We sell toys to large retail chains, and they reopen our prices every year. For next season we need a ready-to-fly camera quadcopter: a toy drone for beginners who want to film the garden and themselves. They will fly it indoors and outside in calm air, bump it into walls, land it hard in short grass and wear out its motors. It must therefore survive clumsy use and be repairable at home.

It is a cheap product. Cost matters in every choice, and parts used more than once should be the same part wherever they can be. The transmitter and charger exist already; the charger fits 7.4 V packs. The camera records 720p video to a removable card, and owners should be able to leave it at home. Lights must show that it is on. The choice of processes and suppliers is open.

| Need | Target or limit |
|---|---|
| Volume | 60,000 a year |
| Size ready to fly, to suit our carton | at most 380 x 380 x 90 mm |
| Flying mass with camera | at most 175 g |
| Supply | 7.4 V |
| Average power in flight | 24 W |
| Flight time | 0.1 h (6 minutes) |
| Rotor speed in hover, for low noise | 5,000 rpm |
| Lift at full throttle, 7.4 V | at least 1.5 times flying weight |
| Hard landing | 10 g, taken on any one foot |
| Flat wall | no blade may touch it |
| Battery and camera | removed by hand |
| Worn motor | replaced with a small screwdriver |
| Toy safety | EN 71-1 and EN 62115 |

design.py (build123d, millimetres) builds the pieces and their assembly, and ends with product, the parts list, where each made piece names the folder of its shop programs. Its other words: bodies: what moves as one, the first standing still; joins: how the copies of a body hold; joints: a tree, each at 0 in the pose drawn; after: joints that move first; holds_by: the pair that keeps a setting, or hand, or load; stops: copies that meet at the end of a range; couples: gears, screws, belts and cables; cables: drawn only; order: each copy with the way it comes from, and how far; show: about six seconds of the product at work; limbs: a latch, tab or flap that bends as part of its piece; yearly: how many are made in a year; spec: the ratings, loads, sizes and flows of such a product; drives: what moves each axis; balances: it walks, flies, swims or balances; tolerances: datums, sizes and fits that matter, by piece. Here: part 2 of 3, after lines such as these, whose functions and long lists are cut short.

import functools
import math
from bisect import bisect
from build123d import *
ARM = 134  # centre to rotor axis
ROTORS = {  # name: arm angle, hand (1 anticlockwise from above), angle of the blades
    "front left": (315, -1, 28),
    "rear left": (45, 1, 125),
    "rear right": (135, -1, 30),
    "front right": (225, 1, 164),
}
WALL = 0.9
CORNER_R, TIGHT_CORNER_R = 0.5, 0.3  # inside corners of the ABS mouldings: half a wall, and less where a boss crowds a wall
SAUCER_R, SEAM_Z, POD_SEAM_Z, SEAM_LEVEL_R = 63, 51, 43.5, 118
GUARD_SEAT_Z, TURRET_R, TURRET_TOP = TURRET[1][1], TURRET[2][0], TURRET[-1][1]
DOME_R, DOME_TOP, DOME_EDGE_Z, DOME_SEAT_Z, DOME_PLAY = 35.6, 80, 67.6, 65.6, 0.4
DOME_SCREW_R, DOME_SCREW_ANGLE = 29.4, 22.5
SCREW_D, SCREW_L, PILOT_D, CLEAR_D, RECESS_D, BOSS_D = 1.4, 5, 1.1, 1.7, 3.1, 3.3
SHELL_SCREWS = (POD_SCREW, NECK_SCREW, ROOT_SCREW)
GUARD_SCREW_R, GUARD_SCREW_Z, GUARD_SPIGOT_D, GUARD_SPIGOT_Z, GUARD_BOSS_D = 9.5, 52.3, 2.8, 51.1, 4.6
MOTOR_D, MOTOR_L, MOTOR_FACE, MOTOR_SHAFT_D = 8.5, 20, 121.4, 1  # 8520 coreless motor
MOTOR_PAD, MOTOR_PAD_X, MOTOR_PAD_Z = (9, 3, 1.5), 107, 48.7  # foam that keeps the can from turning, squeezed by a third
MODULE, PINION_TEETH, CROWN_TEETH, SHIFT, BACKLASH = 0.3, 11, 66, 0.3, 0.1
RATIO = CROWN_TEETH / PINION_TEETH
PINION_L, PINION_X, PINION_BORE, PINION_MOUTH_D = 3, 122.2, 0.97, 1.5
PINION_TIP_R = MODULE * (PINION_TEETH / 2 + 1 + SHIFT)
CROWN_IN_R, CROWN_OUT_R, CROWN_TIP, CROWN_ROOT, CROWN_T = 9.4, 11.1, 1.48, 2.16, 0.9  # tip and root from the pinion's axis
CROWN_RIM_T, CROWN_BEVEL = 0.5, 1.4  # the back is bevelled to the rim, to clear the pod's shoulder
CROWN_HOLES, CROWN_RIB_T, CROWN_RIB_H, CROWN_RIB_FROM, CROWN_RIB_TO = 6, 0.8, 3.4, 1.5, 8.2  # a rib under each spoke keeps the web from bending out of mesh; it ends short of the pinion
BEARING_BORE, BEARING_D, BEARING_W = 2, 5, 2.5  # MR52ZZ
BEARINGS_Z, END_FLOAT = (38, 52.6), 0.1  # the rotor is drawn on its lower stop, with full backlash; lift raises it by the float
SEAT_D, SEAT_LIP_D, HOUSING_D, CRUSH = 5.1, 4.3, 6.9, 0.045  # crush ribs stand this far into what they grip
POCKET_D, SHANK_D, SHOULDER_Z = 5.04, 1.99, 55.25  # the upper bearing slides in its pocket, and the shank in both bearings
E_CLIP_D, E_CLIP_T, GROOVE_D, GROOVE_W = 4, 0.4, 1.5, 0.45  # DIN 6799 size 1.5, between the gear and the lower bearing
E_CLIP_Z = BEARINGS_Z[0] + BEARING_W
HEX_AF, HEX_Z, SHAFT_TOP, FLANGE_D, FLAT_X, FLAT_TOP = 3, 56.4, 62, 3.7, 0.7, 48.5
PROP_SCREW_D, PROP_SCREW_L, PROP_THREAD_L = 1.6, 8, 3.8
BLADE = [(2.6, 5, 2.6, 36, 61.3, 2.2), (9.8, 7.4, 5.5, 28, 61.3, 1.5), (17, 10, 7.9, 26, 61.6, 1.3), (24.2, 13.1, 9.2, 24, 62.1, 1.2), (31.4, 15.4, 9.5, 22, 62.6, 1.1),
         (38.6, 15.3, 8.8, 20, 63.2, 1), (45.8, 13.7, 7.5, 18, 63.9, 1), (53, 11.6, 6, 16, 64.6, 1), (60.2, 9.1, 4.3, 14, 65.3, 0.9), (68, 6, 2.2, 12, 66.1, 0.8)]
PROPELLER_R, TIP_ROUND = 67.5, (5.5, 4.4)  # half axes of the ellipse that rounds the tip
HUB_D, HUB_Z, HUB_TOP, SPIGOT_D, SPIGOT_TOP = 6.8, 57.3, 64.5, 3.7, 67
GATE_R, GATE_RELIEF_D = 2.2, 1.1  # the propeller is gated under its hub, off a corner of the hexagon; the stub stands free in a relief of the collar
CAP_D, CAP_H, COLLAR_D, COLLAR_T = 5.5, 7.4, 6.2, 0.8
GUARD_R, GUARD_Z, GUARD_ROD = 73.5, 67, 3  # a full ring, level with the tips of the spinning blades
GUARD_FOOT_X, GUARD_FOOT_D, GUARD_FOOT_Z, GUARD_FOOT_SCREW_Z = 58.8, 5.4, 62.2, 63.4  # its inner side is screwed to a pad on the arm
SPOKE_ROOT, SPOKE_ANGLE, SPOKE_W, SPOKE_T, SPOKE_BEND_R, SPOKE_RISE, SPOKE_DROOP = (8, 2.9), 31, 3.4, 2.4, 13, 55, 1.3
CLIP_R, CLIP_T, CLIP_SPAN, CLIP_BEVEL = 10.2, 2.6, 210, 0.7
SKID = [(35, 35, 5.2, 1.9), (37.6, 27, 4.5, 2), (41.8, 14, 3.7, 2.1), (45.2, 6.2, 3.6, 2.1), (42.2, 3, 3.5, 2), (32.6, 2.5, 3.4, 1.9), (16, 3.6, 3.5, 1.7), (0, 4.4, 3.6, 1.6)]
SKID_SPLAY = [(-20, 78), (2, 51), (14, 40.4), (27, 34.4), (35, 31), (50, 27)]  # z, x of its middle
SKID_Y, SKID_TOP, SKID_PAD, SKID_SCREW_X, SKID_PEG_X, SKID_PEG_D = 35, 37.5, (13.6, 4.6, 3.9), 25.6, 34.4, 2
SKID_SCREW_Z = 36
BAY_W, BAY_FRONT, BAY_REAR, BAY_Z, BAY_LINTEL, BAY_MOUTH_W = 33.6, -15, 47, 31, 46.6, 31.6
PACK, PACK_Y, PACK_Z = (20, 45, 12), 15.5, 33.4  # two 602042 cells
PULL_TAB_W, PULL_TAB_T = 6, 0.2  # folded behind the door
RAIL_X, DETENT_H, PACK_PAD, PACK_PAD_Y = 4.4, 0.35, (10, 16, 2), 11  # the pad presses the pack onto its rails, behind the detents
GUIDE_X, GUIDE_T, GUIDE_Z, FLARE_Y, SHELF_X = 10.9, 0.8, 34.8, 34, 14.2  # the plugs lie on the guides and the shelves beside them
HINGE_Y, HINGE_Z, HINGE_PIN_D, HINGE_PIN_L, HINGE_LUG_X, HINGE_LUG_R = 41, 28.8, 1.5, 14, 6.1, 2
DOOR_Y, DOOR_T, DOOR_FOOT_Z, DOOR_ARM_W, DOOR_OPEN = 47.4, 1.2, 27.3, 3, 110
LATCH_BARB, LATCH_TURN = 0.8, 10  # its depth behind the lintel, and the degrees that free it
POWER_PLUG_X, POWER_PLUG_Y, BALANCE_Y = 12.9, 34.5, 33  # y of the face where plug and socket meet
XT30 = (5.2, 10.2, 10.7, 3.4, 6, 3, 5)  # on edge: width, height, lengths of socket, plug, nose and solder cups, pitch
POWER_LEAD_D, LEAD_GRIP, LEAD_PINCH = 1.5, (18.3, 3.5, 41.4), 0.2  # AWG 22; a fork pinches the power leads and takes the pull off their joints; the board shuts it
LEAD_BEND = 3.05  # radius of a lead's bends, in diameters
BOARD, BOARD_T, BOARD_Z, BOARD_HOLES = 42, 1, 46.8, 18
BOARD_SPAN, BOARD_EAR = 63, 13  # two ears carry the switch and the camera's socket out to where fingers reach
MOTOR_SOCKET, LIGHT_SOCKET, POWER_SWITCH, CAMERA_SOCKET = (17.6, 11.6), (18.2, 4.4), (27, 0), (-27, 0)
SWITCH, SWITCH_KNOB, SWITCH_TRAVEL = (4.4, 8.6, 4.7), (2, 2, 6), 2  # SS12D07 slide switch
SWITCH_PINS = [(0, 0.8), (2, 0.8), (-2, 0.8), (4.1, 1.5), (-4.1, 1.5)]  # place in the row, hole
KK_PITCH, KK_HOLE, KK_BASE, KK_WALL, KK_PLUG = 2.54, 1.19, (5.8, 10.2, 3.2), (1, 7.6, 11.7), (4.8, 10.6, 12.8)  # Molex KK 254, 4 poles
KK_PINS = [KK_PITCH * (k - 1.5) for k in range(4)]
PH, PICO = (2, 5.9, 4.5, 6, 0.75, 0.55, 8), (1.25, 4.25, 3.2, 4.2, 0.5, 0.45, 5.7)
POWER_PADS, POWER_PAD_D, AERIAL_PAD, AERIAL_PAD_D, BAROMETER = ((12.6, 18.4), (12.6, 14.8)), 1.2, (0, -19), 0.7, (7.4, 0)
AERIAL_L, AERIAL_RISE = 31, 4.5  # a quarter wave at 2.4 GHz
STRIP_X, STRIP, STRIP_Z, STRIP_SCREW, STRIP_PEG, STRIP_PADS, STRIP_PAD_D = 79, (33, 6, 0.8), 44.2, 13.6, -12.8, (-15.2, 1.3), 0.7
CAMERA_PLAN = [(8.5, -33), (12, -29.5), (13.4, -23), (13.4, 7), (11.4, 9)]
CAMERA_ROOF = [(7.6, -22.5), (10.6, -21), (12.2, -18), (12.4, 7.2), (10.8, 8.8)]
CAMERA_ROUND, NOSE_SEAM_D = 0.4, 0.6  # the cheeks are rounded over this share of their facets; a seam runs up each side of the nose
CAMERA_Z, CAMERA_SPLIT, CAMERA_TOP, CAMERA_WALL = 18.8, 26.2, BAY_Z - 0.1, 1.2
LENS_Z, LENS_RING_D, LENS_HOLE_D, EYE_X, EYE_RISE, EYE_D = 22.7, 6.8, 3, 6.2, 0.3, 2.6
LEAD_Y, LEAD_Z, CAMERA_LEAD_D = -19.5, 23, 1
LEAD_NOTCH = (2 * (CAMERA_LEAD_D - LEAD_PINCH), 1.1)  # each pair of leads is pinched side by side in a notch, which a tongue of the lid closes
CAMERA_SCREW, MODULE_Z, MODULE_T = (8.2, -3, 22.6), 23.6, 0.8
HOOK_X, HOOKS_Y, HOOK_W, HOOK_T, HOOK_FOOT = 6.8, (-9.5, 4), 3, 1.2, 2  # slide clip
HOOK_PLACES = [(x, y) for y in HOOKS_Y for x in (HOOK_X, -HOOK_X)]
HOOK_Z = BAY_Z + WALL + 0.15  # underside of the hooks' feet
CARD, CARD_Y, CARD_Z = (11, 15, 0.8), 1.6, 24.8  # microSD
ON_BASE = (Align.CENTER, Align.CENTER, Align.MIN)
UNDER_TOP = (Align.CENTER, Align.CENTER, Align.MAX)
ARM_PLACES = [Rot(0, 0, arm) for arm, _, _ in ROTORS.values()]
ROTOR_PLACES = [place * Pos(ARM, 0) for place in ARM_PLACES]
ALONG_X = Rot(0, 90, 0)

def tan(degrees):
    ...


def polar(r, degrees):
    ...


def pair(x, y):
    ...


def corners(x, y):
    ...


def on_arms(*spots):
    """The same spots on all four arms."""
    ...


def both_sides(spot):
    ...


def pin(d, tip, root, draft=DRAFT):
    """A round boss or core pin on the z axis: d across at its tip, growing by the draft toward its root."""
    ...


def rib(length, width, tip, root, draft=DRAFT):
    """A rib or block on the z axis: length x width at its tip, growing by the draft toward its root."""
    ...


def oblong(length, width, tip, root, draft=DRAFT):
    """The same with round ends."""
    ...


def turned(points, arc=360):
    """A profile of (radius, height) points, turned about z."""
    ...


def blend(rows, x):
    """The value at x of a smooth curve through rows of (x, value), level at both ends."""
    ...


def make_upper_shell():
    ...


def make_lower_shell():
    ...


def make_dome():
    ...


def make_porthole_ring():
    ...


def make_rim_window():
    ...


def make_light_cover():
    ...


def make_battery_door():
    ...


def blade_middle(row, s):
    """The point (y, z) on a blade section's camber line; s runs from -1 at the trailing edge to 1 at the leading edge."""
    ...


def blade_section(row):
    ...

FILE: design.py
def make_propeller_ccw():
    with BuildPart() as blade:
        add(Solid.make_loft([blade_section(row) for row in BLADE]))
        with BuildSketch(Plane.XY.offset(HUB_Z)):
            with Locations((PROPELLER_R - TIP_ROUND[0], blade_middle(BLADE[-1], 0)[0] + 0.2)):
                Rectangle(20, 20, align=(Align.MIN, Align.CENTER))
                Ellipse(*TIP_ROUND, mode=Mode.SUBTRACT)
        extrude(amount=20, mode=Mode.SUBTRACT)
    with BuildPart() as propeller:
        root_z = BLADE[0][4]
        add(turned([(0, HUB_Z), (HUB_D / 2 - 0.08, HUB_Z), (HUB_D / 2, root_z), (HUB_D / 2 - 0.06, HUB_TOP - 0.3), (HUB_D / 2 - 0.36, HUB_TOP), (SPIGOT_D / 2, HUB_TOP),
                    (SPIGOT_D / 2, SPIGOT_TOP - 0.3), (SPIGOT_D / 2 - 0.2, SPIGOT_TOP), (0, SPIGOT_TOP)]).rotate(Axis.Z, 90))
        with PolarLocations(0, 2):
            add(blade.part)
        with BuildSketch(Plane.XY.offset(HUB_Z)):
            RegularPolygon(HEX_AF / 2 + 0.08, 6, major_radius=False)
        extrude(amount=SHAFT_TOP - HUB_Z, taper=0.6, mode=Mode.SUBTRACT)
        add(pin(PROP_SCREW_D + 0.15, SHAFT_TOP - 0.1, SPIGOT_TOP + 0.1, 0.5), mode=Mode.SUBTRACT)
    return propeller.part


def make_propeller_cw():
    with BuildPart() as propeller:
        add(make_propeller_ccw())
        mirror(about=Plane.XZ, mode=Mode.REPLACE)
    return propeller.part


def make_hub_cap():
    r, bore, groove, grip = CAP_D / 2, SPIGOT_D / 2 - CRUSH, 3.2, 2.6
    with BuildPart() as cap:
        with BuildSketch(Plane.XZ):
            with BuildLine():
                Polyline((0, CAP_H), (0, CAP_H - 1.2), (0.9, CAP_H - 1.4), (bore - 0.13, CAP_H - 2.8), (bore - 0.09, grip), (bore, grip), (bore, 0.4), (bore + 0.25, 0), (r, 0),
                         (r - 0.03, groove - 0.3), (r - 0.2, groove), (r - 0.05, groove + 0.3), (r - 0.1, CAP_H - r + 0.1))
                RadiusArc((r - 0.1, CAP_H - r + 0.1), (0, CAP_H), 0.1 - r)
            make_face()
        revolve(axis=Axis.Z)
        with PolarLocations(1.05, 6, 30):  # flutes, which leave six crush ribs in the bore
            Cylinder(0.9, grip, align=ON_BASE, mode=Mode.SUBTRACT)
    return cap.part


def make_shaft_collar():
    with BuildPart() as collar:
        with BuildSketch():
            Circle(COLLAR_D / 2)
            RegularPolygon(HEX_AF / 2 + 0.08, 6, major_radius=False, mode=Mode.SUBTRACT)
            with PolarLocations(GATE_R, 6):  # one at every corner, so that it goes on any way round
                Circle(GATE_RELIEF_D / 2, mode=Mode.SUBTRACT)
        extrude(amount=COLLAR_T)
    return collar.part


def shaft_profile(stock=0.0):
    """The shaft from its tip to the top of the flange that carries the collar, with stock for grinding on the shank."""
    r, low = SHANK_D / 2 + stock, BEARINGS_Z[0]
    return [(0, low), (r - 0.3 - stock, low), (r, low + 0.3 + stock), (r, SHOULDER_Z), (BEARING_BORE / 2 + 0.35, SHOULDER_Z), (FLANGE_D / 2, SHOULDER_Z + 0.5), (FLANGE_D / 2, HEX_Z)]


def make_rotor_shaft():
    with BuildPart() as shaft:
        add(turned([*shaft_profile(), (0, HEX_Z)]))
        with BuildSketch(Plane.XZ):  # groove for the E-clip
            with Locations((GROOVE_D / 2, E_CLIP_Z + E_CLIP_T / 2)):
                Rectangle(1, GROOVE_W, align=(Align.MIN, Align.CENTER))
        revolve(axis=Axis.Z, mode=Mode.SUBTRACT)
        with Locations((FLAT_X, 0, FLAT_TOP)):  # the flat that the gear drives
            Box(1, 3, FLAT_TOP, align=(Align.MIN, Align.CENTER, Align.MAX), mode=Mode.SUBTRACT)
        with BuildSketch(Plane.XY.offset(HEX_Z)):
            RegularPolygon(HEX_AF / 2, 6, major_radius=False)
        extrude(amount=SHAFT_TOP - HEX_Z)
        with Locations((0, 0, SHAFT_TOP)):
            Cylinder(PROP_SCREW_D / 2, PROP_THREAD_L, align=UNDER_TOP, mode=Mode.SUBTRACT)
            Cylinder(0.625, PROP_THREAD_L + 0.8, align=UNDER_TOP, mode=Mode.SUBTRACT)
    return shaft.part


def pinion_half_angle(r):
    """Half the angle that a pinion's tooth takes up at radius r: a 20 degree involute."""
    base = MODULE * PINION_TEETH / 2 * math.cos(math.radians(20))
    pressure = math.acos(min(base / r, 1))
    return (math.pi / 2 + 2 * SHIFT * tan(20)) / PINION_TEETH + tan(20) - math.radians(20) - math.tan(pressure) + pressure


def make_pinion():
    base, root = MODULE * PINION_TEETH / 2 * math.cos(math.radians(20)), PINION_TIP_R - 2.25 * MODULE
    with BuildPart() as pinion:
        with BuildSketch():
            with BuildLine():
                for tooth in range(PINION_TEETH):
                    def flank(r, side, step=0):
                        return polar(r, 360 * (tooth + step) / PINION_TEETH + side * math.degrees(pinion_half_angle(r)))
                    for side in (-1, 1):
                        Line(flank(root, side), flank(base, side))
                        ThreePointArc(*(flank(r, side) for r in (base, (base + PINION_TIP_R) / 2, PINION_TIP_R)))
                    Line(flank(PINION_TIP_R, -1), flank(PINION_TIP_R, 1))
                    Line(flank(root, 1), flank(root, -1, 1))
            make_face()
            Circle(PINION_BORE / 2, mode=Mode.SUBTRACT)
        extrude(amount=PINION_L)
        Cone(PINION_MOUTH_D / 2, 0, PINION_MOUTH_D / 2, align=ON_BASE, mode=Mode.SUBTRACT)
    return pinion.part


def crown_tooth_section(r):
    """At each radius a crown tooth is the rack tooth that rolls on the pinion there. Heights are above the pinion's axis."""
    rolling = r / RATIO
    slope = math.tan(math.acos(MODULE * PINION_TEETH / 2 * math.cos(math.radians(20)) / rolling))
    half = math.pi * r / CROWN_TEETH - rolling * pinion_half_angle(rolling) - BACKLASH / 2
    return Wire.make_polygon([(r, side * (half + (z - rolling) * slope), z) for side, z in ((-1, CROWN_TIP), (1, CROWN_TIP), (1, CROWN_ROOT), (-1, CROWN_ROOT))])


def make_crown_gear():
    low, high = E_CLIP_Z + E_CLIP_T - POD_SEAM_Z, BEARINGS_Z[1] - POD_SEAM_Z
    bore, top, rim = SHANK_D / 2 - 0.025, CROWN_ROOT + CROWN_T, CROWN_OUT_R + 0.1
    with BuildPart() as spoke_rib:
        with BuildSketch(Plane.XZ):
            Polygon((CROWN_RIB_FROM, CROWN_ROOT - CROWN_RIB_H), (CROWN_RIB_TO, CROWN_ROOT), (CROWN_RIB_FROM, CROWN_ROOT), align=None)
        extrude(amount=CROWN_RIB_T, both=True)
        add(rib(2 * rim, CROWN_RIB_T, CROWN_ROOT - CROWN_RIB_H, CROWN_ROOT, 0.6), mode=Mode.INTERSECT)
    with BuildPart() as gear:
        add(turned([(bore, CROWN_ROOT - 1), (bore + 0.07, low), (1.6, low), (1.85, low + 0.7), (1.95, CROWN_ROOT), (rim, CROWN_ROOT), (rim, CROWN_ROOT + CROWN_RIM_T), (rim - CROWN_BEVEL, top),
                    (1.95, top), (1.8, high - 0.7), (1.4, high), (bore + 0.12, high), (bore, CROWN_ROOT + 1.5)]))
        with BuildSketch(Plane.XZ):  # the flat in the bore, led in from above
            Polygon((FLAT_X + 0.08, low + 1), (1.2, low + 0.4), (1.2, top + 1.5), (FLAT_X, top), align=None)
        extrude(amount=0.8, both=True)
        with Locations((0, 0, CROWN_ROOT)), PolarLocations(5.8, CROWN_HOLES):
            Cylinder(2, 3, mode=Mode.SUBTRACT)
        with PolarLocations(0, CROWN_HOLES, 180 / CROWN_HOLES):
            add(spoke_rib.part)
        with PolarLocations(0, CROWN_TEETH, 180 / CROWN_TEETH):
            add(Solid.make_loft([crown_tooth_section(r) for r in (CROWN_IN_R, (CROWN_IN_R + CROWN_OUT_R) / 2, CROWN_OUT_R)], ruled=True))
    return gear.part


# ================================================================ Guard and skid
def spoke_line():
    """A spoke's middle line, nearly flat and then turning up to the rod, and the upright plane that it lies in."""
    run = Vector(polar(GUARD_R, SPOKE_ANGLE)) - Vector(SPOKE_ROOT)
    low = GUARD_SEAT_Z + CLIP_T / 2
    corner = run.length - (GUARD_Z - low + SPOKE_DROOP) / tan(SPOKE_RISE)
    with BuildLine(mode=Mode.PRIVATE) as line:
        FilletPolyline((0, low), (corner, low - SPOKE_DROOP), (run.length, GUARD_Z), radius=SPOKE_BEND_R)
    return line.wire(), Plane(Vector(SPOKE_ROOT), x_dir=run, z_dir=run.cross(Vector(0, 0, 1)))


def make_guard():
    line, plane = spoke_line()
    path = plane * line
    clip_mid, clip_w = (CLIP_R + TURRET_R + 0.15) / 2, CLIP_R - TURRET_R - 0.15
    with BuildPart() as clip:  # the root clips round the pod's boss
        with BuildSketch(Plane.XY.offset(GUARD_SEAT_Z)):
            with BuildLine(mode=Mode.PRIVATE) as arc:
                CenterArc((0, 0), clip_mid, -CLIP_SPAN / 2, CLIP_SPAN)
            SlotArc(arc.edge(), clip_w)
        extrude(amount=CLIP_T)
        top = GUARD_SEAT_Z + CLIP_T
        add(turned([(CLIP_R - CLIP_BEVEL - 1, top + 1), (CLIP_R + 1, top - CLIP_BEVEL - 1), (CLIP_R + 1, top + 1)]).rotate(Axis.Z, 180), mode=Mode.SUBTRACT)
    with BuildPart() as guard:
        with BuildSketch(Plane(path @ 0, x_dir=plane.z_dir, z_dir=path % 0)):
            RectangleRounded(SPOKE_W, SPOKE_T, 0.5)
        sweep(path=path)
        mirror(about=Plane.XZ)
        add(clip.part)
        with Locations((GUARD_SCREW_R, 0)):
            add(pin(GUARD_BOSS_D, GUARD_SCREW_Z + 1.1, GUARD_SEAT_Z))
        # The eight-sided ring, with a foot on its inner side that stands on the arm
        section = [polar(GUARD_ROD / 2 / math.cos(math.pi / 8), 45 * k + 22.5) for k in range(8)]
        add(turned([(GUARD_R + x, GUARD_Z + z) for x, z in section]))
        with Locations((GUARD_FOOT_X - ARM, 0)):
            add(pin(GUARD_FOOT_D, GUARD_FOOT_Z, GUARD_Z + 0.3))
        add(pin(2 * TURRET_R + 0.2, GUARD_SEAT_Z - 1, GUARD_SCREW_Z + 2, 0), mode=Mode.SUBTRACT)
        add(pin(2 * TURRET_R, GUARD_SEAT_Z + CORNER_R, GUARD_SEAT_Z - 0.1, 45).rotate(Axis.Z, 180), mode=Mode.SUBTRACT)  # lead-in, which clears the round at the boss's foot
        with Locations((GUARD_SCREW_R, 0)):
            add([pin(GUARD_SPIGOT_D + 0.2, GUARD_SPIGOT_Z + 0.1, GUARD_SEAT_Z - 0.1), pin(RECESS_D - 0.2, GUARD_SCREW_Z, GUARD_SCREW_Z + 2), pin(CLEAR_D, GUARD_SEAT_Z, GUARD_SCREW_Z + 1, 0)], mode=Mode.SUBTRACT)
        with Locations((GUARD_FOOT_X - ARM, 0)):
            add([pin(RECESS_D - 0.2, GUARD_FOOT_SCREW_Z, GUARD_Z + 2), pin(CLEAR_D, GUARD_FOOT_Z - 0.1, GUARD_FOOT_SCREW_Z + 1, 0)], mode=Mode.SUBTRACT)
    return guard.part


def make_skid():
    rows = SKID + [(-y, *rest) for y, *rest in SKID[-2::-1]]
    runs = [0.0]
    for a, b in zip(rows, rows[1:]):
        runs.append(runs[-1] + math.dist(a[:2], b[:2]))
    path = Edge.make_spline([Vector(0, y, z) for y, z, _, _ in rows], parameters=runs)
    sections = []
    for k in range(41):
        middle, way = path @ (k / 40), path % (k / 40) if 0 < k < 40 else Vector(0, 0, k / 20 - 1)
        wide, thick = (blend([(run, row[i]) for run, row in zip(runs, rows)], runs[-1] * k / 40) for i in (2, 3))
        across = Vector(0, -way.Z, way.Y) * thick
        across += Vector((blend(SKID_SPLAY, middle.Z + across.Z) - blend(SKID_SPLAY, middle.Z - across.Z)) / 2, 0, 0)
        middle += Vector(blend(SKID_SPLAY, middle.Z), 0, 0)
        ring = [middle + Vector(c, 0, 0) * wide + across * s for c, s in (polar(1, 30 * j) for j in range(12))]
        sections.append(Wire([Edge.make_spline(ring, periodic=True, parameters=range(13))]))
    length, width, thick = SKID_PAD
    with BuildPart() as skid:
        add(Solid.make_loft(sections))
        with Locations(*both_sides(((SKID_SCREW_X + SKID_PEG_X) / 2, SKID_Y))):
            add(oblong(length, width, SKID_TOP, SKID_TOP - thick))
        with Locations(*both_sides((SKID_PEG_X, SKID_Y))):
            add(pin(SKID_PEG_D, SKID_TOP + 2.5, SKID_TOP - 1))
        with Locations(*both_sides((SKID_SCREW_X, SKID_Y))):
            add([pin(RECESS_D - 0.2, SKID_SCREW_Z, SKID_TOP - 10), pin(CLEAR_D, SKID_SCREW_Z - 1, SKID_TOP + 1, 0)], mode=Mode.SUBTRACT)
    return skid.part


# ================================================================ Camera
def camera_outline(half, z, inset):
    face = Face(Wire.make_polygon([(x, y, z) for x, y in half] + [(-x, y, z) for x, y in half[::-1]]))
    wire = face.outer_wire().offset_2d(-inset, Kind.INTERSECTION) if inset else face.outer_wire()
    side = [Vector(v) for v in wire.vertices().sort_by(Axis.Y) if v.X > 0]
    edges, last = [], side[0]
    for before, corner, after in zip(side, side[1:3], side[2:]):  # the two corners of the cheek
        reach = CAMERA_ROUND * min((before - corner).length, (after - corner).length)
        start, end = (corner + (point - corner).normalized() * reach for point in (before, after))
        edges += [Edge.make_line(last, start), Edge.make_tangent_arc(start, corner - start, end)]
        last = end
    edges += [Edge.make_line(last, side[3]), Edge.make_line(side[3], side[4])]
    across = [Edge.make_line(point, Vector(-point.X, point.Y, z)) for point in (side[0], side[4])]
    return Wire([across[0], *edges, across[1], *(edge.mirror(Plane.YZ) for edge in edges[::-1])])


def tub_body(inset):
    levels = ((CAMERA_Z + inset, 1.5 + inset * 0.4), (CAMERA_Z + 1 + inset * 0.5, 0.5 + inset), (CAMERA_SPLIT + inset, inset))
    return Solid.make_loft([camera_outline([(x, y - (y < -32) * (less - inset) * 0.7) for x, y in CAMERA_PLAN], z, less) for z, less in levels], ruled=True)


def lid_body(inset):
    """The solid lid: a low rim, then faces that slope to the roof. Inset from its faces, it has no rim."""
    def inside(plan, nose):
        return [(x, y + nose * inset * (y < -20)) for x, y in plan]
    rim = [camera_outline(inside(CAMERA_PLAN, 0.6), CAMERA_SPLIT + 0.05, inset)] + ([] if inset else [camera_outline(CAMERA_PLAN, CAMERA_SPLIT + 0.7, 0.05)])
    return Solid.make_loft([*rim, camera_outline(inside(CAMERA_ROOF, -0.6), CAMERA_TOP - inset, inset)], ruled=True)


def make_camera_tub():
    nose = CAMERA_PLAN[0][1]
    with BuildPart() as room:
        add(tub_body(CAMERA_WALL))
        with Locations(*pair(*CAMERA_SCREW[:2])):
            add(pin(RECESS_D + 2.3, MODULE_Z, CAMERA_Z), mode=Mode.SUBTRACT)
        with Locations((0, LEAD_Y)):
            add(rib(12, CAMERA_WALL, MODULE_Z, CAMERA_Z), mode=Mode.SUBTRACT)
    with BuildPart() as tub:
        add(tub_body(0))
        with Locations(Pos(0, 0, LENS_Z) * Rot(90, 0, 0)):
            add(pin(LENS_RING_D - 0.8, 0.7 - nose, -nose - 1.4, 10))
        add(room.part, mode=Mode.SUBTRACT)
        with Locations(Pos(0, nose, LENS_Z) * Rot(90, 0, 0)):
            Cylinder(LENS_HOLE_D / 2, 4, mode=Mode.SUBTRACT)
            with Locations(*pair(EYE_X, EYE_RISE)):
                Cylinder(EYE_D / 2, 4, mode=Mode.SUBTRACT)
        with Locations(*pair(CAMERA_PLAN[0][0], nose)):
            add(pin(NOSE_SEAM_D, CAMERA_SPLIT + 0.1, CAMERA_Z - 0.1), mode=Mode.SUBTRACT)
        # Notches for the leads and the card
        with Locations(*pair(CAMERA_PLAN[2][0] - 0.5, LEAD_Y)):
            add(rib(3, LEAD_NOTCH[0], LEAD_Z - LEAD_NOTCH[1] / 2, CAMERA_SPLIT + 1), mode=Mode.SUBTRACT)
        with Locations((0, CAMERA_PLAN[-1][1])):
            add(rib(11.8, 3.4, CARD_Z - 0.4, CAMERA_SPLIT + 1), mode=Mode.SUBTRACT)
        with Locations(*pair(*CAMERA_SCREW[:2])):
            add([pin(RECESS_D, CAMERA_SCREW[2], CAMERA_Z - 1), pin(CLEAR_D, CAMERA_SCREW[2] - 1, MODULE_Z + 1, 0)], mode=Mode.SUBTRACT)
    return tub.part


def make_camera_lid():
    with BuildPart() as room:
        add(lid_body(CAMERA_WALL))
        extrude(room.faces().sort_by(Axis.Z)[0], amount=3)
        with Locations(*pair(*CAMERA_SCREW[:2])):
            add(pin(BOSS_D, MODULE_Z + MODULE_T, CAMERA_TOP), mode=Mode.SUBTRACT)
        fillet(room.faces().sort_by(Axis.Z)[-1].edges(), CORNER_R)  # under the roof: along the walls and round the bosses
    with BuildPart() as lid:
        add(lid_body(0))
        with Locations(*pair(*CAMERA_SCREW[:2])):
            add(pin(BOSS_D, MODULE_Z + MODULE_T, CAMERA_SPLIT + 1))
        add(room.part, mode=Mode.SUBTRACT)
        with Locations(*pair(*CAMERA_SCREW[:2])):
            add(pin(PILOT_D, CAMERA_SCREW[2] + SCREW_L + 1.5, MODULE_Z, 0.5), mode=Mode.SUBTRACT)
        with Locations(*[(x, y, CAMERA_SPLIT + 0.05) for x, y in pair(CAMERA_PLAN[2][0] - CAMERA_WALL / 2, LEAD_Y)]):  # tongues that keep the leads in their notches
            Box(CAMERA_WALL, LEAD_NOTCH[0] - 0.3, CAMERA_SPLIT + 0.05 - LEAD_Z - LEAD_NOTCH[1] / 2, align=UNDER_TOP)
        # Seams, status window and four vents in the sloping nose
        foot, head = Vector(*CAMERA_PLAN[0], CAMERA_SPLIT + 0.7), Vector(*CAMERA_ROOF[0], CAMERA_TOP)
        seam = Solid.make_cylinder(NOSE_SEAM_D / 2, (head - foot).length + 2, Plane(foot - (head - foot).normalized() + Vector(0, 0, 0.05), z_dir=head - foot))
        add([seam, seam.mirror(Plane.YZ)], mode=Mode.SUBTRACT)
        with BuildSketch(Plane.XY.offset(CAMERA_SPLIT + 0.2)):
            with Locations((0, -28)):
                Rectangle(8, 2.2)
            with Locations(*pair(9.6, -25.4)):
                SlotOverall(2.2, 1.1)
            with Locations(*pair(2.2, -22.6)):
                SlotOverall(3.4, 1.2)
        extrude(amount=5, mode=Mode.SUBTRACT)
        # Slide clip: four hooks over windows
        with Locations(*[(x, y - (HOOK_T + HOOK_FOOT) / 2, CAMERA_TOP - 0.5) for x, y in HOOK_PLACES]):
            Box(HOOK_W + 0.3, HOOK_FOOT, 2, mode=Mode.SUBTRACT)
        with BuildSketch(Plane.YZ):
            with Locations(*[(y - HOOK_T / 2, 0) for y in HOOKS_Y]):
                Polygon((0, CAMERA_TOP - 0.5), (HOOK_T, CAMERA_TOP - 0.5), (HOOK_T, HOOK_Z + HOOK_T), (-HOOK_FOOT + 0.1, HOOK_Z + HOOK_T), (-HOOK_FOOT + 0.1, HOOK_Z + 0.2), (-HOOK_FOOT + 0.6, HOOK_Z), (0, HOOK_Z), align=None)
        hooks = extrude(amount=HOOK_W / 2, both=True, mode=Mode.PRIVATE)
        with Locations(*pair(HOOK_X, 0)):
            add(hooks)
    return lid.part


# ================================================================ Boards
def socket_pins(x, y, kind):
    """The two pin holes of a socket whose row runs along y."""
    return [(x, y + s * kind[0] / 2) for s in (-1, 1)]


def main_board_outline():
    with BuildSketch(mode=Mode.PRIVATE) as outline:
        Rectangle(BOARD, BOARD)
        Rectangle(BOARD_SPAN, BOARD_EAR)
        fillet(outline.vertices(), 2)
    return outline.sketch


def make_main_board():
    with BuildPart() as board:
        with BuildSketch():
            add(main_board_outline())
            holes = [(corners(BOARD_HOLES, BOARD_HOLES), CLEAR_D), (POWER_PADS, POWER_PAD_D), ([AERIAL_PAD], AERIAL_PAD_D), ([(CAMERA_SOCKET[0], y) for y in KK_PINS], KK_HOLE)]
            holes += [(socket_pins(*spot, kind), kind[4]) for spots, kind in ((corners(*MOTOR_SOCKET), PH), (corners(*LIGHT_SOCKET), PICO)) for spot in spots]
            holes += [([(POWER_SWITCH[0], y)], d) for y, d in SWITCH_PINS]
            for spots, d in holes:
                with Locations(*spots):
                    Circle(d / 2, mode=Mode.SUBTRACT)
        extrude(amount=BOARD_T)
    return board.part


def make_led_board():
    with BuildPart() as board:
        with BuildSketch():
            RectangleRounded(*STRIP[:2], 1)
            with Locations((STRIP_SCREW, 0), (STRIP_PEG, 0)):
                Circle(CLEAR_D / 2, mode=Mode.SUBTRACT)
            with Locations(*both_sides(STRIP_PADS)):
                Circle(STRIP_PAD_D / 2, mode=Mode.SUBTRACT)
        extrude(amount=STRIP[2])
    return board.part


# ================================================================ Bought parts
def make_screw():
    r = SCREW_D / 2
    with BuildPart() as screw:
        add(turned([(0, -SCREW_L), (0.15, -SCREW_L), (r, 1.1 - SCREW_L), (r, 0), (1.35, 0), (1.35, 0.65), (0.95, 1.15), (0, 1.15)]))
        with Locations((0, 0, 1.15)), PolarLocations(0, 2, 0, 180):
            Box(1.5, 0.35, 1.2, mode=Mode.SUBTRACT)
    return screw.part


def make_propeller_screw():
    r = PROP_SCREW_D / 2
    with BuildPart() as screw:
        add(turned([(0, -PROP_SCREW_L), (r - 0.2, -PROP_SCREW_L), (r, 0.2 - PROP_SCREW_L), (r, 0), (1.6, 0), (1.6, 0.6), (1, 1.3), (0, 1.3)]))
        with Locations((0, 0, 1.3)), PolarLocations(0, 2, 0, 180):
            Box(1.7, 0.4, 1.4, mode=Mode.SUBTRACT)
    return screw.part


def make_hinge_pin():
    with BuildPart() as hinge_pin:
        Cylinder(HINGE_PIN_D / 2, HINGE_PIN_L, align=ON_BASE)
        chamfer(hinge_pin.edges().filter_by(GeomType.CIRCLE), 0.15)
        with Locations((0, 0, HINGE_PIN_L - 0.2)), PolarLocations(HINGE_PIN_D / 2 - 0.06, 10):  # straight knurl in the last lug
            Cylinder(0.1, 1.6, align=UNDER_TOP)
    return hinge_pin.part


def make_motor():
    with BuildPart() as motor:
        Cylinder(MOTOR_D / 2, MOTOR_L, align=UNDER_TOP)
        fillet(motor.edges().filter_by(GeomType.CIRCLE), 0.3)
        Cylinder(1.4, 0.5, align=ON_BASE)
        with Locations((0, 0, 0.5)):
            Cylinder(MOTOR_SHAFT_D / 2 + 0.01, MOTOR_L - 1.5, align=UNDER_TOP, mode=Mode.SUBTRACT)
    return motor.part


def make_motor_shaft():
    with BuildPart() as shaft:
        with Locations((0, 0, 1.05 - MOTOR_L)):
            Cylinder(MOTOR_SHAFT_D / 2, MOTOR_L + 3, align=ON_BASE)
        with Locations((0, 0, 3.7)), PolarLocations(MOTOR_SHAFT_D / 2 - 0.05, 8):  # straight knurl under the pinion
            Cylinder(0.08, 2.2, align=UNDER_TOP)
    return shaft.part


def race(gap):
    """The line between the two rings of a bearing, round the row of balls."""
    middle = BEARING_W / 2
    return [(1.45 + gap, 0), (1.45 + gap, middle - 0.4 - gap), (2 + gap, middle - 0.4 - gap), (2 + gap, middle + 0.4 + gap), (1.45 + gap, middle + 0.4 + gap), (1.45 + gap, BEARING_W)]


def make_bearing_inner():
    with BuildPart() as ring:
        add(turned([*race(0), (BEARING_BORE / 2, BEARING_W), (BEARING_BORE / 2, 0)]))
    return ring.part


def make_bearing_outer():
    with BuildPart() as ring:
        add(turned([*race(0.02), (BEARING_D / 2, BEARING_W), (BEARING_D / 2, 0)]))
        with Locations((0, 0, 0), (0, 0, BEARING_W)):  # the shields lie below the faces
            Cylinder(2.2, 0.3, mode=Mode.SUBTRACT)
    return ring.part


def make_e_clip():
    with BuildPart() as clip:
        with BuildSketch():
            Circle(E_CLIP_D / 2)
            Circle(GROOVE_D / 2, mode=Mode.SUBTRACT)
            Polygon((0, -0.64), (0.6, -0.64), (2, -1.3), (2, 1.3), (0.6, 0.64), (0, 0.64), align=None, mode=Mode.SUBTRACT)
        extrude(amount=E_CLIP_T)
    return clip.part


def socket(kind):
    """A two-pole upright socket with its key slot; the pins' row runs along x."""
    pitch, length, width, height, hole, offset, _ = kind
    with BuildPart() as part:
        with Locations((0, offset)):
            Box(length, width, height, align=ON_BASE)
        with Locations((0, offset, 1)):
            Box(length - 1, width - 1, height, align=ON_BASE, mode=Mode.SUBTRACT)
        with Locations((0, offset + width / 2, 2)):
            Box(1, 1.2, height, align=ON_BASE, mode=Mode.SUBTRACT)
        with Locations(*pair(pitch / 2, 0)):
            Cylinder(hole / 2 - 0.05, BOARD_T + 0.8, align=UNDER_TOP)
    return part.part


def plug(kind):
    """Its plug, standing as it does in the socket."""
    _, length, width, height, _, offset, mated = kind
    with BuildPart() as part:
        with Locations((0, offset, 1)):
            Box(length - 1, width - 0.96, height, align=ON_BASE)
        with Locations((0, offset + width / 2 - 0.4, 2.2)):
            Box(0.8, 0.8, height - 2, align=ON_BASE)
        with Locations((0, offset, height + 0.1)):
            Box(length - 0.1, width, mated - height - 0.1, align=ON_BASE)
    return part.part


def make_motor_socket():
    return socket(PH)


def make_motor_plug():
    return plug(PH)


def make_small_socket():
    return socket(PICO)


def make_small_plug():
    return plug(PICO)


def make_camera_socket():
    with BuildPart() as part:
        Box(*KK_BASE, align=ON_BASE)
        with Locations(((KK_WALL[0] - KK_BASE[0]) / 2, 0)):  # the wall that keys the plug and holds it
            Box(*KK_WALL, align=ON_BASE)
        with Locations(*[(0, y) for y in KK_PINS]):
            Cylinder(0.35, KK_WALL[2] - 1, align=ON_BASE)
            Cylinder(KK_HOLE / 2 - 0.05, BOARD_T + 1.5, align=UNDER_TOP)
    return part.part


def make_camera_plug():
    with BuildPart() as part:
        with Locations(((KK_BASE[0] - KK_PLUG[0]) / 2, 0, KK_BASE[2])):
            Box(*KK_PLUG, align=ON_BASE)
        with Locations(*[((KK_WALL[0] - KK_BASE[0]) / 2, s * (KK_WALL[1] / 2 + 0.6), KK_BASE[2]) for s in (1, -1)]):  # keying ribs
            Box(KK_WALL[0], 0.8, 6, align=ON_BASE)
        with Locations(*[(0, y) for y in KK_PINS]):
            Cylinder(0.33, KK_WALL[2], align=ON_BASE, mode=Mode.SUBTRACT)
    return part.part


def make_power_switch():
    with BuildPart() as part:
        Box(*SWITCH, align=ON_BASE)
        with Locations((0, 0, 1.5)):
            Box(SWITCH_KNOB[0] + 0.1, SWITCH_KNOB[1] + SWITCH_TRAVEL, SWITCH[2], align=ON_BASE, mode=Mode.SUBTRACT)
        for y, hole in SWITCH_PINS:
            with Locations((0, y)):
                Cylinder(hole / 2 - 0.05, BOARD_T + 1.5, align=UNDER_TOP)
    return part.part


def make_switch_slider():
    with BuildPart() as part:
        with Locations((0, SWITCH_TRAVEL / 2, 1.5)):
            Box(*SWITCH_KNOB[:2], SWITCH[2] + SWITCH_KNOB[2] - 1.5, align=ON_BASE)
    return part.part


def solder_cups(y):
    """The two cups of an XT30 half, about y."""
    # Each gets a shrink sleeve after soldering
    return [Pos(0, y, (XT30[1] + s * XT30[6]) / 2) * Rot(90, 0, 0) * pin(2.2, -XT30[5] / 2, XT30[5] / 2, 0) for s in (1, -1)]


def make_battery_socket():
    width, height, length, _, nose, cups, _ = XT30
    with BuildPart() as part:
        with Locations((0, -length / 2)):
            Box(width, length, height, align=ON_BASE)
        with Locations((0, -nose / 2, 0.6)):
            Box(width - 1.2, nose, height - 1.2, align=ON_BASE, mode=Mode.SUBTRACT)
        add(solder_cups(-length - cups / 2))
    return part.part


def make_battery_plug():
    width, height, _, length, nose, cups, _ = XT30
    with BuildPart() as part:
        with Locations((0, length / 2)):
            Box(width, length, height, align=ON_BASE)
        with Locations((0, -nose / 2, 0.6)):
            Box(width - 1.16, nose, height - 1.2, align=ON_BASE)
        add(solder_cups(length + cups / 2))
    return part.part


def make_balance_plug():
    with BuildPart() as part:
        Box(4.5, 6.85, 7.8, align=ON_BASE)
    return part.part


def make_motor_pad():
    with BuildPart() as pad:
        Box(*MOTOR_PAD, align=UNDER_TOP)
    return pad.part

def make_battery_pad():
    with BuildPart() as pad:
        Box(*PACK_PAD, align=UNDER_TOP)
    return pad.part


def make_battery():
    with BuildPart() as pack:
        Box(*PACK, align=ON_BASE)
        fillet(pack.edges().filter_by(Axis.Y), 1.5)
        end, fold = PACK[1] / 2, BAY_REAR - 0.2 - PACK_Y
        with BuildSketch(Plane.YZ):  # pull tab
            with BuildLine():
                FilletPolyline((end - 1, 0.6), (fold, 0.6), (fold, 7), (end + 1, 7), radius=2)
            trace(line_width=PULL_TAB_T)
        extrude(amount=PULL_TAB_W / 2, both=True)
    return pack.part


def make_aerial():
    with BuildPart() as aerial:
        with BuildLine(Plane.YZ):
            FilletPolyline((0, -BOARD_T - 0.4), (0, AERIAL_RISE), (AERIAL_RISE - AERIAL_L, AERIAL_RISE), radius=2)
        with BuildSketch(Plane.XY.offset(-BOARD_T - 0.4)):
            Circle(AERIAL_PAD_D / 2 - 0.05)
        sweep()
    return aerial.part


def make_barometer_foam():
    with BuildPart() as foam:
        Box(5.4, 5.4, 4, align=ON_BASE)
        Box(3.4, 3.4, 1.4, align=ON_BASE, mode=Mode.SUBTRACT)
    return foam.part


def make_camera_module():
    nose = CAMERA_PLAN[0][1]
    with BuildPart() as module:
        with BuildSketch(Plane.XY.offset(MODULE_Z)):
            with Locations((0, -7.5)):
                RectangleRounded(22.6, 29, 1.5)
            with Locations(*pair(*CAMERA_SCREW[:2])):
                Circle(CLEAR_D / 2, mode=Mode.SUBTRACT)
        extrude(amount=MODULE_T)
        with Locations((0, -13.5, MODULE_Z + MODULE_T)):  # video processor
            Box(9, 9, 1.2, align=ON_BASE)
        with Locations((0, -0.2, MODULE_Z + MODULE_T)):  # card socket
            Box(12.6, 13.6, 1.7, align=ON_BASE)
        with Locations((0, CARD_Y, CARD_Z)):
            Box(CARD[0] - 0.04, *CARD[1:], align=ON_BASE, mode=Mode.SUBTRACT)
        with Locations((0, nose + 7.6, LENS_Z + 0.2)):  # sensor block and lens barrel
            Box(6, 8, 5)
        with Locations(Pos(0, nose + 3.8, LENS_Z) * Rot(90, 0, 0)):
            Cylinder(2.2, 2.3, align=ON_BASE)
    return module.part


def make_memory_card():
    with BuildPart() as card:
        Box(*CARD, align=ON_BASE)
    return card.part


# ================================================================ Places and leads
FLIP = Rot(180, 0, 0)
SPIN_PLACES = [Pos(*polar(ARM, arm)) * Rot(0, 0, blades) for arm, _, blades in ROTORS.values()]
MOTOR_PLACES = [place * Pos(MOTOR_FACE, 0, POD_SEAM_Z) * ALONG_X for place in ARM_PLACES]
BEARING_PLACES = [place * Pos(0, 0, z) for place in ROTOR_PLACES for z in BEARINGS_Z]
BOARD_TOP = BOARD_Z + BOARD_T
MOTOR_SOCKETS = [Pos(x, y, BOARD_TOP) * Rot(0, 0, math.copysign(90, x)) for x, y in corners(*MOTOR_SOCKET)]
SMALL_SOCKETS = [Pos(x, y, BOARD_TOP) * Rot(0, 0, math.copysign(90, x)) for x, y in corners(*LIGHT_SOCKET)]
SWITCH_PLACE, CAMERA_SOCKET_PLACE = (Pos(*spot, BOARD_Z) * FLIP for spot in (POWER_SWITCH, CAMERA_SOCKET))
POWER_PLACE = Pos(POWER_PLUG_X, POWER_PLUG_Y, GUIDE_Z)
UP, DOWN, AFT = [0, 0, 1], [0, 0, -1], [0, 1, 0]


def lead(d, colour, *points):
    return {"d": d, "finish": colour + " plastic", "through": [["frame", list(at), list(way)] for at, way in points]}


def laid(d, colour, *way):
    """A lead in straight runs from corner to corner, bent round each of them."""
    way = [Vector(spot) for spot in way]
    points = [(way[0], way[1] - way[0])]
    for before, corner, after in zip(way, way[1:], way[2:]):
        into, out = (corner - before).normalized(), (after - corner).normalized()
        radius, reach = LEAD_BEND * d, LEAD_BEND * d * tan(into.get_angle(out) / 2)
        if (corner - into * reach - points[-1][0]).length > 0.3:
            points.append((corner - into * reach, into))
        points += [(corner + (out - into).normalized() * (math.hypot(radius, reach) - radius), into + out), (corner + out * reach, out)]
    if (way[-1] - points[-1][0]).length < 0.3:
        points.pop()
    return lead(d, colour, *((at, heading.normalized()) for at, heading in [*points, (way[-1], way[-1] - way[-2])]))


def arm_leads(k):
    """The motor's pair and the LED board's pair in one arm. The red or white lead is plus, and goes to pin 1 of its socket."""
    sx, sy = corners(1, 1)[k]
    hand = list(ROTORS.values())[k][1]

    def at(along, aside, z):
        return sx * (along + aside) / math.sqrt(2), sy * (along - aside) / math.sqrt(2), z
    for s, motor_colour, light_colour in zip((1, -1), ("red", "blue") if hand < 0 else ("black", "white"), ("red", "black")[::sx * sy]):
        # An anticlockwise motor's leads cross in the arm, and end on the opposite terminals
        terminal, crossing = (s, []) if hand < 0 else (-s, [(at(71, 0, 49.8 + 0.6 * s), at(1, -0.2 * s, -0.25))])
        yield lead(0.8, motor_colour, ((sx * MOTOR_SOCKET[0], sy * (MOTOR_SOCKET[1] - s * PH[0] / 2), BOARD_TOP + PH[6]), UP), (at(27, 3.5 + s, 60), at(1, -0.1, 0)), (at(60, 1.4 * s, 52.6), at(1, 0, -0.3)),
                   *crossing, (at(82, 2 * terminal, 47.6), at(1, 0, -0.1)), (at(93, 2.2 * terminal, 46.8), at(1, 0, -0.1)), (at(MOTOR_FACE - MOTOR_L, 2 * terminal, POD_SEAM_Z + 1.6), at(1, 0, 0)))
        yield lead(0.6, light_colour, ((sx * LIGHT_SOCKET[0], sy * (LIGHT_SOCKET[1] - s * PICO[0] / 2), BOARD_TOP + PICO[6]), UP), ((sx * (23 + s / 2), sy * (6 - s / 2), 56.5), (sx, sy * 0.6, 0)),
                   (at(38, 7 + s / 2, 52.5), at(1, -0.4, -0.3)), (at(58, 1.3 * s, 49), at(1, 0, -0.1)), (at(STRIP_X + STRIP_PADS[0], STRIP_PADS[1] * s, STRIP_Z + STRIP[2]), DOWN))


def body_leads():
    """Battery, balance and camera leads."""
    pack_end, socket_end, plug_end = PACK_Y + PACK[1] / 2, POWER_PLUG_Y - XT30[2] - XT30[5], POWER_PLUG_Y + XT30[3] + XT30[5]
    bend, (grip_x, grip_y, grip_z) = LEAD_BEND * POWER_LEAD_D, LEAD_GRIP
    for pad, s, colour, out in zip(POWER_PADS, (-1, 1), ("red", "black"), ((4, 34.7), (4.4, 36.6))):
        # From the board through the fork, then in a loop of slack, so that the plugged pair comes out of the bay with the pack
        z, fork_z, lane = GUIDE_Z + (XT30[1] + s * XT30[6]) / 2, grip_z + POWER_LEAD_D * (1.1 + s / 2), 13.8 - 0.85 * s
        front, low = BAY_FRONT + 2.2, fork_z - 2 * bend
        yield laid(POWER_LEAD_D, colour, (*pad, BOARD_Z), (pad[0] + 2, pad[1] - 2.3, fork_z), (grip_x, grip_y + 4.2, fork_z), (grip_x, grip_y - 4.4, fork_z), (lane, -6.4, fork_z),
                   (lane, front, fork_z), (lane, front, low), (lane, 2, low), (POWER_PLUG_X, socket_end - 2.6, z), (POWER_PLUG_X, socket_end, z))
        yield laid(POWER_LEAD_D, colour, (out[0], pack_end, out[1]), (out[0], plug_end + bend, out[1]), (POWER_PLUG_X, plug_end + bend, z), (POWER_PLUG_X, plug_end, z))
    for z, colour in zip((GUIDE_Z + 5.9, GUIDE_Z + 3.9, GUIDE_Z + 1.9), ("red", "white", "black")):
        yield laid(0.7, colour, (-6, pack_end, z - 0.8), (-6, pack_end + 5, z - 0.8), (-POWER_PLUG_X, pack_end + 5, z), (-POWER_PLUG_X, BALANCE_Y + 3.4, z))
    # The camera's pairs leave at both sides; the far one crosses its roof, and all four run aft beside the bay and loop up into the plug
    x, mouth = CAMERA_SOCKET[0], BOARD_Z - KK_BASE[2] - KK_PLUG[2]
    for k, (side, s, colour) in enumerate(((-1, 1, "orange"), (-1, -1, "yellow"), (1, 1, "black"), (1, -1, "black"))):
        y, z, pole, lane = LEAD_Y + s * CAMERA_LEAD_D / 2, 33.4 + 1.1 * k, KK_PINS[k], x + 7.4
        over = [(-lane - 2.4, y, LEAD_Z), (-lane - 2.4, y, z)] if side > 0 else [(lane, y, LEAD_Z)]
        yield laid(CAMERA_LEAD_D, colour, (side * 9, y, LEAD_Z), *over, (lane, y, z), (lane, pole, z), (lane, pole, mouth - 4), (x, pole, mouth - 4), (x, pole, mouth))


if __name__ == "__main__":
    window, cover, guard, skid, strip, screw = make_rim_window(), make_light_cover(), make_guard(), make_skid(), make_led_board(), make_screw()
    motor, motor_shaft, pinion, gear, shaft = make_motor(), make_motor_shaft(), make_pinion(), make_crown_gear(), make_rotor_shaft()
    inner_ring, outer_ring, collar, cap, propeller_screw = make_bearing_inner(), make_bearing_outer(), make_shaft_collar(), make_hub_cap(), make_propeller_screw()
    clockwise, anticlockwise = make_propeller_cw(), make_propeller_ccw()
    motor_pad, e_clip = make_motor_pad(), make_e_clip()
    motor_socket, motor_plug, small_socket, small_plug = make_motor_socket(), make_motor_plug(), make_small_socket(), make_small_plug()
    assembly = Compound(children=[
        Location() * make_lower_shell(),  # Lower shell-1
        Location() * make_upper_shell(),  # Upper shell-1
        Location() * make_dome(),  # Dome-1
        Location() * make_porthole_ring(),  # Porthole ring-1
        *[Rot(0, 0, 90 * k) * window for k in range(4)],  # Rim window
        *[place * cover for place in on_arms((STRIP_X, 0, STRIP_Z))],  # Light cover
        *[place * FLIP * strip for place in on_arms((STRIP_X, 0, STRIP_Z + STRIP[2]))],  # LED board
        *[place * motor for place in MOTOR_PLACES],  # Motor
        *[place * motor_shaft for place in MOTOR_PLACES],  # Motor shaft
        *[place * motor_pad for place in on_arms((MOTOR_PAD_X, 0, MOTOR_PAD_Z))],  # Motor pad
        *[place * Pos(0, 0, PINION_X - MOTOR_FACE) * Rot(0, 0, 180 + RATIO * (blades - arm)) * pinion for place, (arm, _, blades) in zip(MOTOR_PLACES, ROTORS.values())],  # Pinion
        *[place * Pos(0, 0, POD_SEAM_Z) * gear for place in SPIN_PLACES],  # Crown gear
        *[place * shaft for place in SPIN_PLACES],  # Rotor shaft
        *[place * Pos(0, 0, E_CLIP_Z) * e_clip for place in SPIN_PLACES],  # E-clip
        *[place * inner_ring for place in BEARING_PLACES],  # Bearing inner ring
        *[place * outer_ring for place in BEARING_PLACES],  # Bearing outer ring
        *[place * Pos(0, 0, HEX_Z) * collar for place in SPIN_PLACES],  # Shaft collar
        *[place * clockwise for place in SPIN_PLACES[::2]],  # Propeller CW
        *[place * anticlockwise for place in SPIN_PLACES[1::2]],  # Propeller CCW
        *[place * Pos(0, 0, SPIGOT_TOP) * propeller_screw for place in SPIN_PLACES],  # Propeller screw, thread lock
        *[place * Pos(0, 0, HUB_TOP) * cap for place in SPIN_PLACES],  # Hub cap
        *[place * guard for place in ROTOR_PLACES],  # Guard
        *[Rot(0, 0, angle) * skid for angle in (0, 180)],  # Skid
        Pos(0, 0, BOARD_Z) * make_main_board(),  # Main board-1
        Pos(*AERIAL_PAD, BOARD_TOP) * make_aerial(),  # Aerial-1
        Pos(*BAROMETER, BOARD_TOP) * make_barometer_foam(),  # Barometer foam-1
        *[place * motor_socket for place in MOTOR_SOCKETS],  # Motor socket
        *[place * motor_plug for place in MOTOR_SOCKETS],  # Motor plug
        *[place * small_socket for place in SMALL_SOCKETS],  # Small socket
        *[place * small_plug for place in SMALL_SOCKETS],  # Small plug
        CAMERA_SOCKET_PLACE * make_camera_socket(),  # Camera socket-1
        CAMERA_SOCKET_PLACE * make_camera_plug(),  # Camera plug-1
        SWITCH_PLACE * make_power_switch(),  # Power switch-1
        SWITCH_PLACE * make_switch_slider(),  # Switch slider-1
        Pos(0, PACK_Y, PACK_Z) * make_battery(),  # Battery-1
        Pos(0, PACK_PAD_Y, BOARD_Z) * make_battery_pad(),  # Battery pad-1
        POWER_PLACE * make_battery_socket(),  # Battery socket-1
        POWER_PLACE * make_battery_plug(),  # Battery plug-1
        Pos(-POWER_PLUG_X, BALANCE_Y, GUIDE_Z) * make_balance_plug(),  # Balance plug-1
        Location() * make_battery_door(),  # Battery door-1
        Pos(-HINGE_PIN_L / 2, HINGE_Y, HINGE_Z) * ALONG_X * make_hinge_pin(),  # Hinge pin-1
        Location() * make_camera_tub(),  # Camera tub-1
        Location() * make_camera_lid(),  # Camera lid-1
        Location() * make_camera_module(),  # Camera module-1
        Pos(0, CARD_Y, CARD_Z) * make_memory_card(),  # Memory card-1
        *[place * FLIP * screw for place in on_arms(*[(*side, spot[2]) for spot in SHELL_SCREWS for side in both_sides(spot)])],  # Shell screw
        *[place * screw for place in on_arms((ARM + GUARD_SCREW_R, 0, GUARD_SCREW_Z), (GUARD_FOOT_X, 0, GUARD_FOOT_SCREW_Z))],  # Guard screw
        *[place * screw for place in on_arms((STRIP_X + STRIP_SCREW, 0, STRIP_Z + STRIP[2]))],  # Light screw
        *[Pos(x, y, BOARD_TOP) * screw for x, y in corners(BOARD_HOLES, BOARD_HOLES)],  # Board screw
        *[Pos(*polar(DOME_SCREW_R, DOME_SCREW_ANGLE + 90 * k), DOME_SEAT_Z - WALL) * FLIP * screw for k in range(4)],  # Dome screw
        *[Pos(x, y, SKID_SCREW_Z) * FLIP * screw for x, y in corners(SKID_SCREW_X, SKID_Y)],  # Skid screw
        *[Pos(x, y, CAMERA_SCREW[2]) * FLIP * screw for x, y in pair(*CAMERA_SCREW[:2])],  # Camera screw
    ])


def copies(name, count):
    return [f"{name}-{n + 1}" for n in range(count)]


def made(name, material, finish):
    return {name: {"folder": name.lower().replace(" ", "_"), "material": material, "finish": finish}}


def put(names, way, travel):
    return {"put": names, "from": way, "travel": travel}


def spin(degrees, seconds):
    return {"move": {f"{name} rotor": hand * turn for (name, (_, hand, _)), turn in zip(ROTORS.items(), degrees)}, "seconds": seconds, "steady": True}


PROPELLERS = ["Propeller CW-1", "Propeller CCW-1", "Propeller CW-2", "Propeller CCW-2"]
DRIVES = [(name, n, [*polar(1, arm), 0]) for n, (name, (arm, _, _)) in enumerate(ROTORS.items(), 1)]  # name, copy number, way out along the arm
MOTOR_NAME = "brushed coreless DC motor 8520, 7.4 V 8 W, 1.6 ohm, 52000 rpm unloaded, knurled shaft"
SWITCH_NAME = "slide switch SS12D07VG6, 50 V 0.3 A"
BEARING_NAME = "ball bearing MR52ZZ 2x5x2.5"
WHITE = "white plastic"

product = {
    "name": "Camera quadcopter toy drone",
    "yearly": 60000,
    "balances": True,
    "pieces": {
        **made("Lower shell", "ABS", WHITE), **made("Upper shell", "ABS", WHITE), **made("Dome", "ABS", WHITE),
        **made("Porthole ring", "PS", "clear"), **made("Light cover", "PS", "clear"),
        **made("Rim window", "PS", "dark grey plastic"),  # smoked, so that the lamps shine through it
        **made("Battery door", "PP", WHITE), **made("Camera tub", "ABS", WHITE), **made("Camera lid", "ABS", WHITE),
        **made("Guard", "PP", WHITE), **made("Skid", "PP", WHITE), **made("Propeller CW", "PP", WHITE), **made("Propeller CCW", "PP", WHITE),
        **made("Hub cap", "PP", WHITE), **made("Shaft collar", "acetal (POM)", "black plastic"), **made("Crown gear", "acetal (POM)", WHITE),
        **made("Pinion", "PA6", WHITE), **made("Main board", "FR4", "green plastic"), **made("LED board", "FR4", WHITE),
        "Rotor shaft": {"folder": "rotor_shaft", "material": "bolt steel 23MnB4", "finish": "nickel"},
        "Motor": {"bought": MOTOR_NAME, "finish": "nickel", "material": "steel", "grams": 4.85},
        "Motor shaft": {"bought": MOTOR_NAME, "finish": "steel", "material": "steel", "grams": 0.15},
        "Bearing inner ring": {"bought": BEARING_NAME, "finish": "steel", "material": "steel", "grams": 0.06},
        "Bearing outer ring": {"bought": BEARING_NAME, "finish": "steel", "material": "steel", "grams": 0.14},  # with the balls, cage and shields
        "E-clip": {"bought": "DIN6799 1.5", "finish": "blackened steel"},
        "Power switch": {"bought": SWITCH_NAME, "finish": "nickel", "grams": 0.35},
        "Switch slider": {"bought": SWITCH_NAME, "finish": "black plastic", "material": "acetal (POM)", "grams": 0.05},
        "Camera socket": {"bought": "Molex KK 254 header 22-27-2041, 4 poles 4 A", "finish": WHITE, "material": "PA6", "grams": 0.45},
        "Camera plug": {"bought": "Molex KK 254 plug 22-01-3047, keyed, 4 poles 4 A", "finish": WHITE, "material": "PA6", "grams": 0.55},
        "Battery": {"bought": "lithium polymer battery 2S 7.4 V 0.36 Ah 25C with protection circuit, thermistor and pull tab", "finish": "grey plastic", "grams": 21},
        "Battery socket": {"bought": "XT30U-M connector, 2 poles 15 A", "finish": "yellow plastic", "material": "PA6", "grams": 0.8},
        "Battery plug": {"bought": "XT30U-F connector, 2 poles 15 A", "finish": "yellow plastic", "material": "PA6", "grams": 0.7},
        "Battery pad": {"bought": "self-adhesive soft open-cell PU foam pad 10 x 16 x 2", "finish": "black foam", "material": "foam", "grams": 0.02},
        "Motor pad": {"bought": "self-adhesive closed-cell foam pad 9 x 3 x 1.5", "finish": "black foam", "material": "foam", "grams": 0.01},
        "Balance plug": {"bought": "JST PH plug, 3 poles", "finish": WHITE, "material": "PA6", "grams": 0.15},
        "Motor socket": {"bought": "JST PH socket B2B-PH-K, 2 poles 2 A", "finish": WHITE, "material": "PA6", "grams": 0.12},
        "Motor plug": {"bought": "JST PH plug PHR-2, 2 poles 2 A", "finish": WHITE, "material": "PA6", "grams": 0.1},
        "Small socket": {"bought": "Molex PicoBlade socket 53047-0210, 2 poles 1 A", "finish": WHITE, "material": "PA6", "grams": 0.05},
        "Small plug": {"bought": "Molex PicoBlade plug 51021-0200, 2 poles 1 A", "finish": WHITE, "material": "PA6", "grams": 0.04},
        "Aerial": {"bought": "insulated copper wire 0.6 x 32, 2.4 GHz aerial", "finish": "grey plastic", "material": "copper", "grams": 0.05},
        "Barometer foam": {"bought": "self-adhesive open-cell foam pad", "finish": "black foam", "material": "foam", "grams": 0.01},
        "Camera module": {"bought": "720p camera module with lens and microSD socket, 7.4 V 1 W", "finish": "black plastic", "grams": 7},
        "Memory card": {"bought": "microSD card 2 GB", "finish": "black plastic", "grams": 0.25},
        "Hinge pin": {"bought": "hinge pin 1.5 x 14, knurled at one end", "finish": "nickel", "material": "steel", "grams": 0.19},
        "Propeller screw, thread lock": {"bought": "ISO7045 M1.6x8"},  # with a locking patch on its thread
        **{f"{name} screw": {"bought": "TAPPING 1.4x5", "finish": "blackened steel"} for name in ("Shell", "Guard", "Light", "Board", "Dome", "Skid", "Camera")},
    },
    "bodies": {
        "frame": ["Lower shell-1"],
        "door": ["Battery door-1"],
        "slider": ["Switch slider-1"],
        **{f"{name} propeller": [PROPELLERS[n - 1], *(f"{piece}-{n}" for piece in ("Rotor shaft", "Crown gear", "E-clip", "Shaft collar", "Propeller screw, thread lock", "Hub cap")),
                                 f"Bearing inner ring-{2 * n - 1}", f"Bearing inner ring-{2 * n}"] for name, n, _ in DRIVES},
        **{f"{name} armature": [f"Motor shaft-{n}", f"Pinion-{n}"] for name, n, _ in DRIVES},
    },
    "joins": [
        *([f"{a}-{n}", f"{b}-{n}", "press"] for n in range(1, 5) for a, b in (("Pinion", "Motor shaft"), ("Crown gear", "Rotor shaft"))),
        *([cap, propeller, "press"] for cap, propeller in zip(copies("Hub cap", 4), PROPELLERS)),
        *([ring, "Lower shell-1", "press"] for ring in copies("Bearing outer ring", 8)[::2]),
        *([motor, "Lower shell-1", "snap"] for motor in copies("Motor", 4)),
        *([window, "Upper shell-1", "glue"] for window in copies("Rim window", 4)),
        *([part, "Main board-1", "solder"] for part in copies("Motor socket", 4) + copies("Small socket", 4) + ["Camera socket-1", "Power switch-1", "Aerial-1"]),
        # The plugs part by hand: their sprung contacts hold them
        *([f"{kind} plug-{n + 1}", f"{kind} socket-{n + 1}", "press"] for kind, count in (("Motor", 4), ("Small", 4), ("Camera", 1), ("Battery", 1)) for n in range(count)),
        ["Barometer foam-1", "Main board-1", "glue"], ["Battery pad-1", "Main board-1", "glue"], *([pad, "Upper shell-1", "glue"] for pad in copies("Motor pad", 4)),
        ["Battery socket-1", "Lower shell-1", "rests"], ["Balance plug-1", "Lower shell-1", "rests"],  # both hang on their leads, tucked in beside the pack behind the door
        ["Hinge pin-1", "Lower shell-1", "press"], ["Camera lid-1", "Lower shell-1", "snap"],
        ["Memory card-1", "Camera module-1", "press"],  # the socket's push-push latch holds it
    ],
    "joints": [
        *({"name": f"{name} rotor", "type": "hinge", "on": "frame", "moves": f"{name} propeller", "at": [ARM * out[0], ARM * out[1], POD_SEAM_Z], "axis": UP} for name, _, out in DRIVES),
        *({"name": f"{name} motor", "type": "hinge", "on": "frame", "moves": f"{name} armature", "at": [MOTOR_FACE * out[0], MOTOR_FACE * out[1], POD_SEAM_Z], "axis": out} for name, _, out in DRIVES),
        {"name": "battery door", "type": "hinge", "on": "frame", "moves": "door", "at": [0, HINGE_Y, HINGE_Z], "axis": [-1, 0, 0], "range": [0, DOOR_OPEN], "after": {"door latch": LATCH_TURN}, "holds_by": ["Battery door-1", "Lower shell-1"]},
        {"name": "power switch", "type": "slide", "on": "frame", "moves": "slider", "at": [*POWER_SWITCH, BOARD_Z - SWITCH[2]], "axis": AFT, "range": [0, SWITCH_TRAVEL], "holds_by": ["Power switch-1", "Switch slider-1"]},
    ],
